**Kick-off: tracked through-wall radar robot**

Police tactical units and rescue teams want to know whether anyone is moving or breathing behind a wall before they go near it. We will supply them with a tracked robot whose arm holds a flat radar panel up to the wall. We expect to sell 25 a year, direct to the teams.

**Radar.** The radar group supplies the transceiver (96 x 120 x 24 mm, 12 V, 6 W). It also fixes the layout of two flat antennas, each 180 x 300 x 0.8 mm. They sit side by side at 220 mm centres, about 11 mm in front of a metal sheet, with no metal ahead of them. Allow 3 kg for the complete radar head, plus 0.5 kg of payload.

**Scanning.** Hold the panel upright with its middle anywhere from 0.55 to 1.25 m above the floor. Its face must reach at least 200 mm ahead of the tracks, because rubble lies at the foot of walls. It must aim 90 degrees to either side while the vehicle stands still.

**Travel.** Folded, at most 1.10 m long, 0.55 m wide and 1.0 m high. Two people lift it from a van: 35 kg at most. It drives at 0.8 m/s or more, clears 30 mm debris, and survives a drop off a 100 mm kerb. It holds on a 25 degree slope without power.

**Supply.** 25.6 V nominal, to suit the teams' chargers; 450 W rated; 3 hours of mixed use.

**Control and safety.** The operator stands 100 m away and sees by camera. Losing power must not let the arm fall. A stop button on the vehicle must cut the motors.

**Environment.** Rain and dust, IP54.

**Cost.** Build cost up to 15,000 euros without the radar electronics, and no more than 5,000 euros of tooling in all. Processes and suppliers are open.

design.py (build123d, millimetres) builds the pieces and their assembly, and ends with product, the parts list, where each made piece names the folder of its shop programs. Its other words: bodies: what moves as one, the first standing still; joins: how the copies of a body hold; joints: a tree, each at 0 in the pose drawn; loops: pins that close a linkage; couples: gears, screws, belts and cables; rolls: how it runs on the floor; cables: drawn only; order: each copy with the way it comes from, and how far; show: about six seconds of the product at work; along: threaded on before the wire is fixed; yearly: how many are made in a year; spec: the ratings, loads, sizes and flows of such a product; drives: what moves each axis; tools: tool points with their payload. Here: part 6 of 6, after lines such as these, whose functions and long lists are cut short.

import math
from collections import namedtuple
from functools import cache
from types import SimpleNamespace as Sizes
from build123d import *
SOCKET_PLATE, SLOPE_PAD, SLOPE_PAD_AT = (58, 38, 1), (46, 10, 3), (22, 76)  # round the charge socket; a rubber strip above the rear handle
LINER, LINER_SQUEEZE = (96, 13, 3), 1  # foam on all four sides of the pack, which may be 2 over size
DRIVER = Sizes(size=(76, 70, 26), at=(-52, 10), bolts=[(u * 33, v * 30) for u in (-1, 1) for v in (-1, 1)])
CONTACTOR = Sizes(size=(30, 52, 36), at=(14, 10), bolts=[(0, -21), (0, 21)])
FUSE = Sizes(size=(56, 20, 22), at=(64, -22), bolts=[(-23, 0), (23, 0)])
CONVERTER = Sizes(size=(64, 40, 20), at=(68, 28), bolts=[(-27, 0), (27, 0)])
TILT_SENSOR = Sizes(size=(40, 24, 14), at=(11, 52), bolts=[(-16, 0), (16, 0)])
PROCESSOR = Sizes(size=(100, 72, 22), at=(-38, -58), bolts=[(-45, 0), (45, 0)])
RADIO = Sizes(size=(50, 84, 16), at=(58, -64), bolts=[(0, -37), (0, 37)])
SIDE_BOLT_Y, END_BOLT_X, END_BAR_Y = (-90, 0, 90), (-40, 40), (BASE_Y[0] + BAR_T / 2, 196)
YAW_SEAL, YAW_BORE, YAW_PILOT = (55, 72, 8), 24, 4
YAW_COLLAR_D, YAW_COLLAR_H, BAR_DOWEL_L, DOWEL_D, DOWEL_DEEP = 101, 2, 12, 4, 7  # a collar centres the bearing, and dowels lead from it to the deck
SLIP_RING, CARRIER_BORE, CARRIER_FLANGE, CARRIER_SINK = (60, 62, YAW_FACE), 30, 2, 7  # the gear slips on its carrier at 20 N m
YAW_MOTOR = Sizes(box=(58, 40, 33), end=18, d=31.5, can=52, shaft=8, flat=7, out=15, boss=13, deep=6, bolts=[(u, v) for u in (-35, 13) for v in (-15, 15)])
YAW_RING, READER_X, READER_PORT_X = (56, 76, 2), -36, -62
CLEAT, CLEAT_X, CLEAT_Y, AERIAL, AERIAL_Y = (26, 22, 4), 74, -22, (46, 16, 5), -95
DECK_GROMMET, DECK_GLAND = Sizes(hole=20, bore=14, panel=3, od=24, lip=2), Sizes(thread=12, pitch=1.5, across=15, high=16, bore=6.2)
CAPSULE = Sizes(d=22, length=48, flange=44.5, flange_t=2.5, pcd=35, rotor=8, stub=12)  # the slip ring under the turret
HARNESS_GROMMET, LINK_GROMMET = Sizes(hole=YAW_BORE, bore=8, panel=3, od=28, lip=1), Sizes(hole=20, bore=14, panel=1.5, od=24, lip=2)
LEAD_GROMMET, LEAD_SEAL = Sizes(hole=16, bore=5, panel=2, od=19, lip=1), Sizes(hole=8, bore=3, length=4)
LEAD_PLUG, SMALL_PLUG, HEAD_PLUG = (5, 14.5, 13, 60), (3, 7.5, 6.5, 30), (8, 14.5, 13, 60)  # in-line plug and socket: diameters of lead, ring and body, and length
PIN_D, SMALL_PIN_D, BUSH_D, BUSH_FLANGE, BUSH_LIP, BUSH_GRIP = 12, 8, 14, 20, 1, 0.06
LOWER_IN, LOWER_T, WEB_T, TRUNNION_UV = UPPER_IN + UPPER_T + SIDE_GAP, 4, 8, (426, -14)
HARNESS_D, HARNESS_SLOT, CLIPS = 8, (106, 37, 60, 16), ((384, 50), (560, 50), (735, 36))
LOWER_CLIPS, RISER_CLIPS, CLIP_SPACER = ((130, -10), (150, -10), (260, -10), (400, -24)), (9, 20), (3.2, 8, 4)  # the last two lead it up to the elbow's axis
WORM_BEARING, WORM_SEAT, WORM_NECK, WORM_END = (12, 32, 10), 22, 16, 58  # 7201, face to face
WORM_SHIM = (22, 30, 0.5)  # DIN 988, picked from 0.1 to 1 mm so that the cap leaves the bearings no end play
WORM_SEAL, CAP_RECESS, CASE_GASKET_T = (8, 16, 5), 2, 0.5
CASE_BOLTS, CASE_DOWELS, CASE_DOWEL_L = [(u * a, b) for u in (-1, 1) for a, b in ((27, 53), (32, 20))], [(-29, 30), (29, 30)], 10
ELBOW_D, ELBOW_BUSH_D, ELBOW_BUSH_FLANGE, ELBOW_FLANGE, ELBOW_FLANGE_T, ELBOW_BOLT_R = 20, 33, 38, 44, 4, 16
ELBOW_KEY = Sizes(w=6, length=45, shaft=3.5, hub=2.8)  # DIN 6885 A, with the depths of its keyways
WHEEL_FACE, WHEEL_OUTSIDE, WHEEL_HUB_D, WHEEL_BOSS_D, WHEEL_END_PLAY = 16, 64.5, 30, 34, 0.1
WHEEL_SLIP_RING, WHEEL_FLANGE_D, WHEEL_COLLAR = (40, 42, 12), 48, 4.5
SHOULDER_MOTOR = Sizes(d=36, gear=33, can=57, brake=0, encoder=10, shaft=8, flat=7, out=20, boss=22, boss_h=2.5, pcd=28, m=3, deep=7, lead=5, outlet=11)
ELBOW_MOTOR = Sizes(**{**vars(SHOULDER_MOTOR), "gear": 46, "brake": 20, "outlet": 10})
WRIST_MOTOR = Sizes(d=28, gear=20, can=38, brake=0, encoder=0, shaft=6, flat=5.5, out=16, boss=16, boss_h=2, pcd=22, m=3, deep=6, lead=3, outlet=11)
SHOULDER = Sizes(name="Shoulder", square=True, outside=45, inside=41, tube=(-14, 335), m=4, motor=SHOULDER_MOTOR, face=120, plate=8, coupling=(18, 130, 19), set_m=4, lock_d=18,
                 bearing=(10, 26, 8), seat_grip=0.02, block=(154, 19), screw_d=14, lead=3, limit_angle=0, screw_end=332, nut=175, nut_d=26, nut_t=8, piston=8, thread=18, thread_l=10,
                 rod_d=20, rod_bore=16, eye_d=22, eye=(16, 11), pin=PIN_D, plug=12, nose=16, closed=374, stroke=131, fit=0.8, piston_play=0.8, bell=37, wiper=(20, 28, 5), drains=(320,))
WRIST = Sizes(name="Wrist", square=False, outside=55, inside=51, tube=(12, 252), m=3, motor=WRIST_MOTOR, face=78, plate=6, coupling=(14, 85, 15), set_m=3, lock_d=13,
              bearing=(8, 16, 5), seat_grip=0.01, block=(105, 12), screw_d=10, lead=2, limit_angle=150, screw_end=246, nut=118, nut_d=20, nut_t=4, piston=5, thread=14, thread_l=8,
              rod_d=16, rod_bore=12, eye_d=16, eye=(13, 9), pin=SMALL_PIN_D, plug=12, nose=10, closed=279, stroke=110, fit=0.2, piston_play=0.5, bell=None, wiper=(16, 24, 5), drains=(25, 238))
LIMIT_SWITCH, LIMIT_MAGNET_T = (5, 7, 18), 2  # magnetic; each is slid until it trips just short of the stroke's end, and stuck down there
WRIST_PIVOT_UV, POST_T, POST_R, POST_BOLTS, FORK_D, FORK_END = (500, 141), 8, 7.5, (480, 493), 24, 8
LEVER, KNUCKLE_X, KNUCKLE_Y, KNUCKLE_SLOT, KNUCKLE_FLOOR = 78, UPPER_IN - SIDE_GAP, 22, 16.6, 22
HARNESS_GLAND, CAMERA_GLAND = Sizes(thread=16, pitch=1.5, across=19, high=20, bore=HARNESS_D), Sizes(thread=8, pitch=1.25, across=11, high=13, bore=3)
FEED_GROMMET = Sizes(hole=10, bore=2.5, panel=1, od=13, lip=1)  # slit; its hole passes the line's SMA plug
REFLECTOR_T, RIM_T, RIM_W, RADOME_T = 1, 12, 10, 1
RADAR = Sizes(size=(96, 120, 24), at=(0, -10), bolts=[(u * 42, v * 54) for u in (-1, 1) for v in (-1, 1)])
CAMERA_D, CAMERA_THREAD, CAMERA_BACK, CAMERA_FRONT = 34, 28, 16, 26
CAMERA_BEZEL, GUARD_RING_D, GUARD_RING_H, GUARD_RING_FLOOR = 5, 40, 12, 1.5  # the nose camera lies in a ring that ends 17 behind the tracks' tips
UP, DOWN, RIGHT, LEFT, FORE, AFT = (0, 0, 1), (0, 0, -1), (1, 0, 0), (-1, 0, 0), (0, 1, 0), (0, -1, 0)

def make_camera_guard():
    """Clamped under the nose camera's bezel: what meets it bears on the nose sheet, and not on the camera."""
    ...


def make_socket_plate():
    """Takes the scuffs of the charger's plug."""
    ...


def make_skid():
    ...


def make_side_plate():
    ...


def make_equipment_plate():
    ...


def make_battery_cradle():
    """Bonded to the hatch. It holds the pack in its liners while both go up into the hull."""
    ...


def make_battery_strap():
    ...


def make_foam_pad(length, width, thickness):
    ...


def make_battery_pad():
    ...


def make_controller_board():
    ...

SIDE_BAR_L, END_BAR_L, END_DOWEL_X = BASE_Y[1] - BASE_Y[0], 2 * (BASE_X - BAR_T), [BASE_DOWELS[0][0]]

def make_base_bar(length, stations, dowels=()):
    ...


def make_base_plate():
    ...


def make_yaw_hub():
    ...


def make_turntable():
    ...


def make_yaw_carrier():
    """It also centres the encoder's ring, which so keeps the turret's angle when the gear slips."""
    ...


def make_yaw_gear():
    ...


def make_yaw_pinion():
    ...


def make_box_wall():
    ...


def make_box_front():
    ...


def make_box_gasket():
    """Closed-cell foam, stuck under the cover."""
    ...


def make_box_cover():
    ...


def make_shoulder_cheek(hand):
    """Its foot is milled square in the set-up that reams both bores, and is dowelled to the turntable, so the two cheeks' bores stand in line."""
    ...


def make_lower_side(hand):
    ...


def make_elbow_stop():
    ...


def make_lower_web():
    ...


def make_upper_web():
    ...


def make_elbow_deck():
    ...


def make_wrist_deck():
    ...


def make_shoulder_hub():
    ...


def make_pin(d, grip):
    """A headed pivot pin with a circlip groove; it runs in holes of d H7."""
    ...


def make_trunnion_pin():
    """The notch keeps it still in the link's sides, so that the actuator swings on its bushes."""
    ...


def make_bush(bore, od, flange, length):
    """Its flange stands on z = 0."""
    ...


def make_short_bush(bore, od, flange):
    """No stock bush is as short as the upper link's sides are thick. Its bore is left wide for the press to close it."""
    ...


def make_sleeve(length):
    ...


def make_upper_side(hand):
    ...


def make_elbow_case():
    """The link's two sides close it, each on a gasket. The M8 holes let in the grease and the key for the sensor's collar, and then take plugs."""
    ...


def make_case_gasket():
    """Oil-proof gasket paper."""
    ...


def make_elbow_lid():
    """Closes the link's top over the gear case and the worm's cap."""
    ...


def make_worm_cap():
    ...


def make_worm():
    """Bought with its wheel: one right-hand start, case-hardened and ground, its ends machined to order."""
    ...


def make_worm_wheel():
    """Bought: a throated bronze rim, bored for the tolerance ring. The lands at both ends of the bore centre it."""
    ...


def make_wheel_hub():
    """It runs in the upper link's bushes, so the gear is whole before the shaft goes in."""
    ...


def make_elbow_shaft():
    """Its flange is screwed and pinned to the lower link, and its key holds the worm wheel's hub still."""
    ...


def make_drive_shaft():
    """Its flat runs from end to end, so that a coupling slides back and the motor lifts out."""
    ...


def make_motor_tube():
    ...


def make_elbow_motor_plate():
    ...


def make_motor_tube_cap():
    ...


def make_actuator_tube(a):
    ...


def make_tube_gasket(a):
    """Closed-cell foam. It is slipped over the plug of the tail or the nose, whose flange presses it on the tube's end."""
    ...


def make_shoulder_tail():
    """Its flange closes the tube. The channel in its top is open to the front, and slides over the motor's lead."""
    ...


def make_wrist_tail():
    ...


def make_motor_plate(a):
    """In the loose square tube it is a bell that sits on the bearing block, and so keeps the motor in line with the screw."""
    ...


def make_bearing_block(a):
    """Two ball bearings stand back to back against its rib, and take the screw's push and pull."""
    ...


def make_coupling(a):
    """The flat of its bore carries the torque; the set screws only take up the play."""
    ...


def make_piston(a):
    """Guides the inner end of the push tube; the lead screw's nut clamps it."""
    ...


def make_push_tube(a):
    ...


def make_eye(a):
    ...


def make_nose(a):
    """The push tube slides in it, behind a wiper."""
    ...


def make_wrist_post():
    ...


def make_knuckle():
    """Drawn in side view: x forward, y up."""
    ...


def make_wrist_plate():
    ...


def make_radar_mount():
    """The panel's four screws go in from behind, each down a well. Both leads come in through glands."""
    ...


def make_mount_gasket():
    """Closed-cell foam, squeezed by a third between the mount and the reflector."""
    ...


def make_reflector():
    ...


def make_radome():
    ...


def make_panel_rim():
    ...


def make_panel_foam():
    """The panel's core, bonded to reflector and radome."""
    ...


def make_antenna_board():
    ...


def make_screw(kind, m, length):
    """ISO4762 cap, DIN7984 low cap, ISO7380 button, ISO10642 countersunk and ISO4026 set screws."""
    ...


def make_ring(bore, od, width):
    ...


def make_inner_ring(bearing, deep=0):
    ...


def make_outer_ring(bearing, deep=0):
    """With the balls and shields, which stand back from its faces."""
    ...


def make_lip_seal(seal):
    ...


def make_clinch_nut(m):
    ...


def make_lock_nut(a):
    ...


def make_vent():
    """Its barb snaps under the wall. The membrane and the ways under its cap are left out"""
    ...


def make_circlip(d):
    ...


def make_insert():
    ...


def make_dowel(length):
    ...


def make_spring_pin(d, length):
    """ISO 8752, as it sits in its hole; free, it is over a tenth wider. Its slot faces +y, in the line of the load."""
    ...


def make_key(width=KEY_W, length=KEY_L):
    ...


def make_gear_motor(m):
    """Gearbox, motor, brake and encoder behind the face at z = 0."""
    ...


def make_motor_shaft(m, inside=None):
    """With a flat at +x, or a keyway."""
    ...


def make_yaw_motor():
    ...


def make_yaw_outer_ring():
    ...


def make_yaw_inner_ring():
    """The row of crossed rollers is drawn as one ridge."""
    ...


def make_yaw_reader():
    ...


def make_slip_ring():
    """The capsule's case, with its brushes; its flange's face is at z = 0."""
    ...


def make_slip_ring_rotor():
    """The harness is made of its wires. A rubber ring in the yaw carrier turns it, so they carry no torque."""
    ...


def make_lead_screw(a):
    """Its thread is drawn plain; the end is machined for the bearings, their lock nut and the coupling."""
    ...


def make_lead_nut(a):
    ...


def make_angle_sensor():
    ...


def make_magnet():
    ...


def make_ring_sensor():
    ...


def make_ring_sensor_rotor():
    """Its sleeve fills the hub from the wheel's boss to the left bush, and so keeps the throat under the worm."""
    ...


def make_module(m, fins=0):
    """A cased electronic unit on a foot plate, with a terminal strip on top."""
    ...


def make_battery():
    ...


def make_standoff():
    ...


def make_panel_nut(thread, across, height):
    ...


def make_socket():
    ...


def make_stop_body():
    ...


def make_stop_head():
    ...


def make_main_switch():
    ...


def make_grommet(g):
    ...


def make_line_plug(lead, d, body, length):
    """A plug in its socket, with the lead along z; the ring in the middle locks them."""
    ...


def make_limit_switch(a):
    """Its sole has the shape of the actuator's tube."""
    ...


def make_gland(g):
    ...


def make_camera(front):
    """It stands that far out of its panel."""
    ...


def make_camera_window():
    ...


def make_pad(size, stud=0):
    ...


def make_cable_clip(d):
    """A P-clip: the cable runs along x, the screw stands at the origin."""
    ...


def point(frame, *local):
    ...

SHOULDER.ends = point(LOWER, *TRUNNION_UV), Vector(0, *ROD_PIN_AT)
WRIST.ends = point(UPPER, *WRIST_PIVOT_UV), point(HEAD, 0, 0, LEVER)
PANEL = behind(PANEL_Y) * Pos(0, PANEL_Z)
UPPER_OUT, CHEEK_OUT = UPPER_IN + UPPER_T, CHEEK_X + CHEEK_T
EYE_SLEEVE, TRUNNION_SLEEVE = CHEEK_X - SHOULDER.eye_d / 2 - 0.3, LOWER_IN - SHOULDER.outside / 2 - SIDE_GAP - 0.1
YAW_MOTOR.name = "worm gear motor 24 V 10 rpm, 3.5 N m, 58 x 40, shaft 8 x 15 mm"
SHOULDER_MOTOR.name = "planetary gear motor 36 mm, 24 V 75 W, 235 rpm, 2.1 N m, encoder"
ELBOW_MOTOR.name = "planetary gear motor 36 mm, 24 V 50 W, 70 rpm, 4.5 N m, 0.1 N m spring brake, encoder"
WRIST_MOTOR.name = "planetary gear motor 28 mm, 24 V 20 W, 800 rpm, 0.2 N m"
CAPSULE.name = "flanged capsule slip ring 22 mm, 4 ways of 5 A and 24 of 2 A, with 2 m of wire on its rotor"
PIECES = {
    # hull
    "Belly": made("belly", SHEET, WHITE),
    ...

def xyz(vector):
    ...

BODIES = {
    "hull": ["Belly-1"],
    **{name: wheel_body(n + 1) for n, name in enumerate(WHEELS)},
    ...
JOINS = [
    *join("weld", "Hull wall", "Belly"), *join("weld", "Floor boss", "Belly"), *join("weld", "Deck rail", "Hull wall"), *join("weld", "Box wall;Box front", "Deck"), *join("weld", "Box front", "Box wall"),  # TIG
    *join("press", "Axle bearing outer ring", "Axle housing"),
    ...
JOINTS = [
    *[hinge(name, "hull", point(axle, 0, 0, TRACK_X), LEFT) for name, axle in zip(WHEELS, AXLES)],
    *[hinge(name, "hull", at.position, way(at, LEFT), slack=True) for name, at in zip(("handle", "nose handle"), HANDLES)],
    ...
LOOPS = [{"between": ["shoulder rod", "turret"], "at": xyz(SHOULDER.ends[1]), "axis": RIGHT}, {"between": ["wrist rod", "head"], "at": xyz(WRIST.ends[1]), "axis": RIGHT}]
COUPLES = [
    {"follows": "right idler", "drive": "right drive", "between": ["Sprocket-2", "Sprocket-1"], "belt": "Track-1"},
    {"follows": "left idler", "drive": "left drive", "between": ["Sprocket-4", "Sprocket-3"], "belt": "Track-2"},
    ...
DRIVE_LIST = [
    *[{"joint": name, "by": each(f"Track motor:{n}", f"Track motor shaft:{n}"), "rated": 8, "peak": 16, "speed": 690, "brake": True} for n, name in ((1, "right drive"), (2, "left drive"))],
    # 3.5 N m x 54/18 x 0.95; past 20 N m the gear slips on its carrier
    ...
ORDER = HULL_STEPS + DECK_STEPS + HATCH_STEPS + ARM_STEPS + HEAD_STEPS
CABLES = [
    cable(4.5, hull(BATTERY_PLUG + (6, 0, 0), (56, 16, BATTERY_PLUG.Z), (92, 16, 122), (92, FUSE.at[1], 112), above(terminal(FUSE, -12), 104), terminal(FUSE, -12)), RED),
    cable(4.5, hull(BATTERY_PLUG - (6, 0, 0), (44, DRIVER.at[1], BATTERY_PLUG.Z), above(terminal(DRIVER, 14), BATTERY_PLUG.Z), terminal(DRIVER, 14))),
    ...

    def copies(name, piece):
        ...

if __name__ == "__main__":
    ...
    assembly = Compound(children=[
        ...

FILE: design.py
        *copies("Post screw", make_screw("ISO7380", 5, 12)),  # Post screw
        *copies("Skid", make_skid()),  # Skid
        *copies("Skid clip", make_circlip(12)),  # Skid clip
        *copies("Side plate", make_side_plate()),  # Side plate
        *copies("Side plate screw", make_screw("ISO7380", 5, 10)),  # Side plate screw
        # electrics in the hull and the radio box
        *copies("Equipment plate", make_equipment_plate()),  # Equipment plate
        *copies("Equipment screw", make_screw("ISO7380", 4, 10)),  # Equipment screw
        *copies("Battery", make_battery()),  # Battery
        *copies("Battery cradle", make_battery_cradle()),  # Battery cradle
        *copies("Battery liner", make_foam_pad(*LINER)),  # Battery liner
        *copies("Battery pad", make_battery_pad()),  # Battery pad
        *copies("Battery strap", make_battery_strap()),  # Battery strap
        *copies("Strap screw", make_screw("ISO7380", 4, 12)),  # Strap screw
        *copies("Track driver", make_module(DRIVER, fins=6)),  # Track driver
        *copies("Contactor", make_module(CONTACTOR)),  # Contactor
        *copies("Fuse holder", make_module(FUSE)),  # Fuse holder
        *copies("Converter", make_module(CONVERTER)),  # Converter
        *copies("Tilt sensor", make_module(TILT_SENSOR)),  # Tilt sensor
        *copies("Processor", make_module(PROCESSOR, fins=8)),  # Processor
        *copies("Radio", make_module(RADIO)),  # Radio
        *copies("Module screw", make_screw("ISO4762", 3, 8)),  # Module screw
        *copies("Module nut", make_clinch_nut(3)),  # Module nut
        *copies("Box module screw", make_screw("ISO4762", 3, 8)),  # Box module screw
        *copies("Deck nut", make_clinch_nut(3)),  # Deck nut
        *copies("Controller board", make_controller_board()),  # Controller board
        *copies("Board standoff", make_standoff()),  # Board standoff
        *copies("Board screw", make_screw("ISO7380", 3, 6)),  # Board screw
        *copies("Box wall", make_box_wall()),  # Box wall
        *copies("Box front", make_box_front()),  # Box front
        *copies("Box gasket", make_box_gasket()),  # Box gasket
        *copies("Box cover", make_box_cover()),  # Box cover
        *copies("Cover screw", make_screw("ISO7380", 3, 6)),  # Cover screw
        *copies("Cover nut", make_clinch_nut(3)),  # Cover nut
        *copies("Cover pad", make_pad(CLEAT)),  # Cover pad
        *copies("Slope pad", make_pad(SLOPE_PAD)),  # Slope pad
        *copies("Aerial", make_pad(AERIAL, stud=8)),  # Aerial
        *copies("Aerial nut", make_panel_nut(8, 11, 3)),  # Aerial nut
        *copies("Socket", make_socket()),  # Socket
        *copies("Socket plate", make_socket_plate()),  # Socket plate
        *copies("Panel nut", make_panel_nut(16, 19, 3)),  # Panel nut
        *copies("Stop button", make_stop_body()),  # Stop button
        *copies("Stop button head", make_stop_head()),  # Stop button head
        *copies("Main switch", make_main_switch()),  # Main switch
        *copies("Switch nut", make_panel_nut(12, 15, 3)),  # Switch nut
        *copies("Deck grommet", make_grommet(DECK_GROMMET)),  # Deck grommet
        *copies("Harness grommet", make_grommet(HARNESS_GROMMET)),  # Harness grommet
        *copies("Gland", make_gland(DECK_GLAND)),  # Gland
        *copies("Gland nut", make_panel_nut(12, 17, 4)),  # Gland nut
        *copies("Camera guard", make_camera_guard()),  # Camera guard
        *copies("Nose camera", make_camera(CAMERA_BEZEL)),  # Nose camera
        *copies("Nose camera window", make_camera_window()),  # Nose camera window
        *copies("Camera", make_camera(CAMERA_FRONT)),  # Camera
        *copies("Camera window", make_camera_window()),  # Camera window
        *copies("Camera nut", make_panel_nut(CAMERA_THREAD, 32, 4)),  # Camera nut
        # arm base
        *copies("Side bar", make_base_bar(SIDE_BAR_L, SIDE_BOLT_Y)),  # Side bar
        *copies("End bar", make_base_bar(END_BAR_L, END_BOLT_X, END_DOWEL_X)),  # End bar
        *copies("Base plate", make_base_plate()),  # Base plate
        *copies("Vent", make_vent()),  # Vent
        *copies("Base plate screw", make_screw("ISO10642", 4, 16)),  # Base plate screw
        *copies("Base screw", make_screw("ISO4762", 4, 12)),  # Base screw
        *copies("Base dowel", make_dowel(BAR_DOWEL_L)),  # Base dowel
        *copies("Yaw stop", make_screw("DIN7984", 4, 6)),  # Yaw stop
        *copies("Yaw bearing outer ring", make_yaw_outer_ring()),  # Yaw bearing outer ring
        *copies("Yaw bearing inner ring", make_yaw_inner_ring()),  # Yaw bearing inner ring
        *copies("Yaw bearing screw", make_screw("ISO4762", 4, 18)),  # Yaw bearing screw
        *copies("Yaw seal", make_lip_seal(YAW_SEAL)),  # Yaw seal
        *copies("Yaw hub", make_yaw_hub()),  # Yaw hub
        *copies("Harness seal", make_bush(HARNESS_D, YAW_BORE + 1.8, 32, 10)),  # Harness seal
        *copies("Slip ring", make_slip_ring()),  # Slip ring
        *copies("Slip ring rotor", make_slip_ring_rotor()),  # Slip ring rotor
        *copies("Rotor ring", make_ring(CAPSULE.rotor - 0.4, CARRIER_BORE + 1.8, 6)),  # Rotor ring
        *copies("Slip ring nut", make_clinch_nut(3)),  # Slip ring nut
        *copies("Slip ring screw", make_screw("ISO7380", 3, 8)),  # Slip ring screw
        *copies("Turntable", make_turntable()),  # Turntable
        *copies("Turntable screw", make_screw("ISO10642", 4, 25)),  # Turntable screw
        *copies("Yaw gear", make_yaw_gear()),  # Yaw gear
        *copies("Yaw carrier", make_yaw_carrier()),  # Yaw carrier
        *copies("Yaw carrier screw", make_screw("ISO4762", 4, 20)),  # Yaw carrier screw
        *copies("Tolerance ring", make_ring(*SLIP_RING)),  # Tolerance ring
        *copies("Yaw gear clip", make_circlip(60)),  # Yaw gear clip
        *copies("Yaw encoder ring", make_ring(*YAW_RING)),  # Yaw encoder ring
        *copies("Yaw encoder reader", make_yaw_reader()),  # Yaw encoder reader
        *copies("Reader screw", make_screw("ISO7380", 3, 6)),  # Reader screw
        *copies("Yaw motor", make_yaw_motor()),  # Yaw motor
        *copies("Yaw motor shaft", make_motor_shaft(YAW_MOTOR, inside=20)),  # Yaw motor shaft
        *copies("Yaw motor screw", make_screw("ISO7380", 4, 8)),  # Yaw motor screw
        *copies("Yaw pinion", make_yaw_pinion()),  # Yaw pinion
        *copies("Pinion screw", make_screw("ISO4026", 4, 6)),  # Pinion screw
        *copies("Shoulder cheek", make_shoulder_cheek(-1)),  # Shoulder cheek
        *copies("Shoulder cheek right", make_shoulder_cheek(1)),  # Shoulder cheek right
        *copies("Cheek screw", make_screw("ISO10642", 4, 16)),  # Cheek screw
        *copies("Cheek dowel", make_dowel(BAR_DOWEL_L)),  # Cheek dowel
        # pivots
        *copies("Long bush", make_bush(PIN_D, BUSH_D, BUSH_FLANGE, 9)),  # Long bush
        *copies("Wrist bush", make_short_bush(PIN_D, BUSH_D, BUSH_FLANGE)),  # Wrist bush
        *copies("Elbow bush", make_short_bush(WHEEL_HUB_D, ELBOW_BUSH_D, ELBOW_BUSH_FLANGE)),  # Elbow bush
        *copies("Base pin", make_pin(PIN_D, 2 * CHEEK_OUT)),  # Base pin
        *copies("Trunnion pin", make_trunnion_pin()),  # Trunnion pin
        *copies("Keeper screw", make_screw("ISO4762", 3, 4)),  # Keeper screw
        *copies("Wrist pin", make_pin(PIN_D, 2 * UPPER_OUT)),  # Wrist pin
        *copies("Fork pin", make_pin(SMALL_PIN_D, FORK_D)),  # Fork pin
        *copies("Lever pin", make_pin(SMALL_PIN_D, 2 * KNUCKLE_X)),  # Lever pin
        *copies("Pin clip", make_circlip(12)),  # Pin clip
        *copies("Small pin clip", make_circlip(8)),  # Small pin clip
        *copies("Eye sleeve", make_sleeve(EYE_SLEEVE)),  # Eye sleeve
        *copies("Trunnion sleeve", make_sleeve(TRUNNION_SLEEVE)),  # Trunnion sleeve
        *copies("Pin set screw", make_screw("ISO4026", 5, 12)),  # Pin set screw
        *copies("Angle sensor", make_angle_sensor()),  # Angle sensor
        *copies("Sensor magnet", make_magnet()),  # Sensor magnet
        *copies("Sensor screw", make_screw("ISO4762", 3, 12)),  # Sensor screw
        # lower link
        *copies("Lower side left", make_lower_side(1)),  # Lower side left
        *copies("Lower side right", make_lower_side(-1)),  # Lower side right
        *copies("Lower web", make_lower_web()),  # Lower web
        *copies("Shoulder hub", make_shoulder_hub()),  # Shoulder hub
        *copies("Lower link screw", make_screw("ISO10642", 4, 12)),  # Lower link screw
        *copies("Elbow stop", make_elbow_stop()),  # Elbow stop
        *copies("Elbow stop screw", make_screw("ISO10642", 5, 10)),  # Elbow stop screw
        *copies("Elbow shaft", make_elbow_shaft()),  # Elbow shaft
        *copies("Elbow shaft screw", make_screw("ISO7380", 4, 8)),  # Elbow shaft screw
        *copies("Elbow clip", make_circlip(20)),  # Elbow clip
        *copies("Worm wheel", make_worm_wheel()),  # Worm wheel
        *copies("Wheel hub", make_wheel_hub()),  # Wheel hub
        *copies("Elbow tolerance ring", make_ring(*WHEEL_SLIP_RING)),  # Elbow tolerance ring
        *copies("Wheel clip", make_circlip(40)),  # Wheel clip
        *copies("Elbow key", make_key(ELBOW_KEY.w, ELBOW_KEY.length)),  # Elbow key
        *copies("Elbow dowel", make_spring_pin(DOWEL_D, LOWER_T + ELBOW_FLANGE_T)),  # Elbow dowel
        *copies("Elbow sensor rotor", make_ring_sensor_rotor()),  # Elbow sensor rotor
        *copies("Collar screw", make_screw("ISO4026", 3, 5)),  # Collar screw
        # upper link
        *copies("Upper side right", make_upper_side(1)),  # Upper side right
        *copies("Upper side left", make_upper_side(-1)),  # Upper side left
        *copies("Upper web", make_upper_web()),  # Upper web
        *copies("Elbow deck", make_elbow_deck()),  # Elbow deck
        *copies("Wrist deck", make_wrist_deck()),  # Wrist deck
        *copies("Upper link screw", make_screw("ISO10642", 4, 10)),  # Upper link screw
        *copies("Motor tube screw", make_screw("ISO10642", 4, 12)),  # Motor tube screw
        *copies("Elbow case", make_elbow_case()),  # Elbow case
        *copies("Case gasket", make_case_gasket()),  # Case gasket
        *copies("Grease plug", make_screw("ISO4026", 8, 8)),  # Grease plug
        *copies("Case dowel", make_dowel(CASE_DOWEL_L)),  # Case dowel
        *copies("Worm shim", make_ring(*WORM_SHIM)),  # Worm shim
        *copies("Worm cap", make_worm_cap()),  # Worm cap
        *copies("Worm seal", make_lip_seal(WORM_SEAL)),  # Worm seal
        *copies("Worm cap screw", make_screw("ISO4762", 3, 10)),  # Worm cap screw
        *copies("Elbow lid", make_elbow_lid()),  # Elbow lid
        *copies("Elbow lid screw", make_screw("ISO7380", 3, 5)),  # Elbow lid screw
        *copies("Worm", make_worm()),  # Worm
        *copies("Worm bearing inner ring", make_inner_ring(WORM_BEARING, deep=1)),  # Worm bearing inner ring
        *copies("Worm bearing outer ring", make_outer_ring(WORM_BEARING, deep=1)),  # Worm bearing outer ring
        *copies("Drive shaft", make_drive_shaft()),  # Drive shaft
        *copies("Elbow coupling", make_coupling(SHOULDER)),  # Elbow coupling
        *copies("Elbow coupling screw", make_screw("ISO4026", 4, 5)),  # Elbow coupling screw
        *copies("Motor tube", make_motor_tube()),  # Motor tube
        *copies("Elbow motor plate", make_elbow_motor_plate()),  # Elbow motor plate
        *copies("Motor tube cap", make_motor_tube_cap()),  # Motor tube cap
        *copies("Elbow motor", make_gear_motor(ELBOW_MOTOR)),  # Elbow motor
        *copies("Elbow motor shaft", make_motor_shaft(ELBOW_MOTOR)),  # Elbow motor shaft
        *copies("Elbow motor screw", make_screw("ISO10642", 3, 12)),  # Elbow motor screw
        *copies("Elbow sensor", make_ring_sensor()),  # Elbow sensor
        *copies("Elbow sensor screw", make_screw("ISO10642", 3, 8)),  # Elbow sensor screw
        *copies("Wrist post", make_wrist_post()),  # Wrist post
        *copies("Wrist post screw", make_screw("ISO4762", 4, 16)),  # Wrist post screw
        *copies("Fork pin screw", make_screw("ISO4026", 3, 3)),  # Fork pin screw
        *copies("Cable clip", make_cable_clip(HARNESS_D)),  # Cable clip
        *copies("Plug clip", make_cable_clip(HEAD_PLUG[2])),  # Plug clip
        *copies("Cable clip screw", make_screw("ISO7380", 3, 6)),  # Cable clip screw
        *copies("Clip spacer", make_ring(*CLIP_SPACER)),  # Clip spacer
        *copies("Spacer screw", make_screw("ISO7380", 3, 10)),  # Spacer screw
        # shoulder actuator
        *copies("Shoulder tube", make_actuator_tube(SHOULDER)),  # Shoulder tube
        *copies("Shoulder tail", make_shoulder_tail()),  # Shoulder tail
        *copies("Shoulder motor plate", make_motor_plate(SHOULDER)),  # Shoulder motor plate
        *copies("Shoulder bearing block", make_bearing_block(SHOULDER)),  # Shoulder bearing block
        *copies("Shoulder nose", make_nose(SHOULDER)),  # Shoulder nose
        *copies("Shoulder gasket", make_tube_gasket(SHOULDER)),  # Shoulder gasket
        *copies("Shoulder wiper", make_lip_seal(SHOULDER.wiper)),  # Shoulder wiper
        *copies("Shoulder motor", make_gear_motor(SHOULDER_MOTOR)),  # Shoulder motor
        *copies("Shoulder motor shaft", make_motor_shaft(SHOULDER_MOTOR)),  # Shoulder motor shaft
        *copies("Shoulder motor screw", make_screw("ISO10642", 3, 12)),  # Shoulder motor screw
        *copies("Shoulder tube screw", make_screw("ISO7380", 4, 8)),  # Shoulder tube screw
        *copies("Shoulder nose screw", make_screw("ISO7380", 4, 10)),  # Shoulder nose screw
        *copies("Shoulder bearing inner ring", make_inner_ring(SHOULDER.bearing)),  # Shoulder bearing inner ring
        *copies("Shoulder bearing outer ring", make_outer_ring(SHOULDER.bearing)),  # Shoulder bearing outer ring
        *copies("Shoulder coupling", make_coupling(SHOULDER)),  # Shoulder coupling
        *copies("Shoulder coupling screw", make_screw("ISO4026", 4, 5)),  # Shoulder coupling screw
        *copies("Shoulder lead screw", make_lead_screw(SHOULDER)),  # Shoulder lead screw
        *copies("Shoulder lock nut", make_lock_nut(SHOULDER)),  # Shoulder lock nut
        *copies("Shoulder nut", make_lead_nut(SHOULDER)),  # Shoulder nut
        *copies("Shoulder piston", make_piston(SHOULDER)),  # Shoulder piston
        *copies("Shoulder piston magnet", make_ring(SHOULDER.inside - 12, SHOULDER.inside - 3, LIMIT_MAGNET_T)),  # Shoulder piston magnet
        *copies("Shoulder limit switch", make_limit_switch(SHOULDER)),  # Shoulder limit switch
        *copies("Shoulder push tube", make_push_tube(SHOULDER)),  # Shoulder push tube
        *copies("Shoulder eye", make_eye(SHOULDER)),  # Shoulder eye
        # wrist actuator
        *copies("Wrist tube", make_actuator_tube(WRIST)),  # Wrist tube
        *copies("Wrist tail", make_wrist_tail()),  # Wrist tail
        *copies("Wrist motor plate", make_motor_plate(WRIST)),  # Wrist motor plate
        *copies("Wrist bearing block", make_bearing_block(WRIST)),  # Wrist bearing block
        *copies("Wrist nose", make_nose(WRIST)),  # Wrist nose
        *copies("Wrist gasket", make_tube_gasket(WRIST)),  # Wrist gasket
        *copies("Wrist wiper", make_lip_seal(WRIST.wiper)),  # Wrist wiper
        *copies("Wrist motor", make_gear_motor(WRIST_MOTOR)),  # Wrist motor
        *copies("Wrist motor shaft", make_motor_shaft(WRIST_MOTOR)),  # Wrist motor shaft
        *copies("Wrist motor screw", make_screw("ISO10642", 3, 10)),  # Wrist motor screw
        *copies("Wrist tube screw", make_screw("ISO7380", 3, 8)),  # Wrist tube screw
        *copies("Wrist nose screw", make_screw("ISO7380", 3, 8)),  # Wrist nose screw
        *copies("Wrist bearing inner ring", make_inner_ring(WRIST.bearing)),  # Wrist bearing inner ring
        *copies("Wrist bearing outer ring", make_outer_ring(WRIST.bearing)),  # Wrist bearing outer ring
        *copies("Wrist coupling", make_coupling(WRIST)),  # Wrist coupling
        *copies("Wrist coupling screw", make_screw("ISO4026", 3, 4)),  # Wrist coupling screw
        *copies("Wrist lead screw", make_lead_screw(WRIST)),  # Wrist lead screw
        *copies("Wrist lock nut", make_lock_nut(WRIST)),  # Wrist lock nut
        *copies("Wrist nut", make_lead_nut(WRIST)),  # Wrist nut
        *copies("Wrist piston", make_piston(WRIST)),  # Wrist piston
        *copies("Wrist piston magnet", make_ring(WRIST.inside - 12, WRIST.inside - 3, LIMIT_MAGNET_T)),  # Wrist piston magnet
        *copies("Wrist limit switch", make_limit_switch(WRIST)),  # Wrist limit switch
        *copies("Wrist push tube", make_push_tube(WRIST)),  # Wrist push tube
        *copies("Wrist eye", make_eye(WRIST)),  # Wrist eye
        # the arm's leads
        *copies("Lead grommet", make_grommet(LEAD_GROMMET)),  # Lead grommet
        *copies("Link grommet", make_grommet(LINK_GROMMET)),  # Link grommet
        *copies("Lead seal", make_ring(LEAD_SEAL.bore, LEAD_SEAL.hole + 1, LEAD_SEAL.length)),  # Lead seal
        *copies("Motor plug", make_line_plug(*LEAD_PLUG)),  # Motor plug
        *copies("Small plug", make_line_plug(*SMALL_PLUG)),  # Small plug
        *copies("Head plug", make_line_plug(*HEAD_PLUG)),  # Head plug
        # radar head
        *copies("Knuckle", make_knuckle()),  # Knuckle
        *copies("Wrist plate", make_wrist_plate()),  # Wrist plate
        *copies("Knuckle screw", make_screw("ISO10642", 5, 16)),  # Knuckle screw
        *copies("Radar mount", make_radar_mount()),  # Radar mount
        *copies("Mount screw", make_screw("ISO7380", 5, 12)),  # Mount screw
        *copies("Mount insert", make_insert()),  # Mount insert
        *copies("Mount gasket", make_mount_gasket()),  # Mount gasket
        *copies("Harness gland", make_gland(HARNESS_GLAND)),  # Harness gland
        *copies("Harness gland nut", make_panel_nut(HARNESS_GLAND.thread, 22, 4)),  # Harness gland nut
        *copies("Camera gland", make_gland(CAMERA_GLAND)),  # Camera gland
        *copies("Camera gland nut", make_panel_nut(CAMERA_GLAND.thread, 11, 4)),  # Camera gland nut
        *copies("Feed grommet", make_grommet(FEED_GROMMET)),  # Feed grommet
        *copies("Radar transceiver", make_module(RADAR)),  # Radar transceiver
        *copies("Radar screw", make_screw("ISO4762", 3, 6)),  # Radar screw
        *copies("Radar nut", make_clinch_nut(3)),  # Radar nut
        *copies("Reflector", make_reflector()),  # Reflector
        *copies("Panel screw", make_screw("ISO4762", 5, 16)),  # Panel screw
        *copies("Reflector nut", make_clinch_nut(5)),  # Reflector nut
        *copies("Panel rim", make_panel_rim()),  # Panel rim
        *copies("Rim screw", make_screw("ISO7380", 3, 10)),  # Rim screw
        *copies("Panel foam", make_panel_foam()),  # Panel foam
        *copies("Antenna board", make_antenna_board()),  # Antenna board
        *copies("Radome", make_radome()),  # Radome
    ])

product = {
    "name": "Tracked through-wall radar robot",
    "yearly": 25,
    "pieces": PIECES,
    "bodies": BODIES,
    "joins": JOINS,
    "joints": JOINTS,
    "loops": LOOPS,
    "couples": COUPLES,
    "drives": DRIVE_LIST,
    "rolls": {"along": FORE, "wheels": [["right drive", "Wheel half-5"], ["left drive", "Wheel half-7"]]},
    "tools": [{"on": "Radome-1", "at": xyz(point(PANEL, 0, 0, -RIM_T - RADOME_T)), "payload_kg": 0.5}],  # beyond the 3 kg radar head, which is the load that the arm is built for
    "cables": CABLES,
    "order": ORDER,
    "show": [
        {"move": {"roll": 300}, "seconds": 1.2},
        {"move": {"shoulder": 55, "elbow": 90, "wrist": -35}, "seconds": 1.8},
        {"move": {"yaw": 35}, "seconds": 0.8},
        {"move": {"yaw": -35, "wrist": -45}, "seconds": 1.2},
        {"move": {"yaw": 0, "shoulder": 0, "elbow": 0, "wrist": 0}, "seconds": 1.5},
    ],
    "spec": {"grams": 26000, "volts": 25.6, "watts": 450, "run_hours": 3},
}
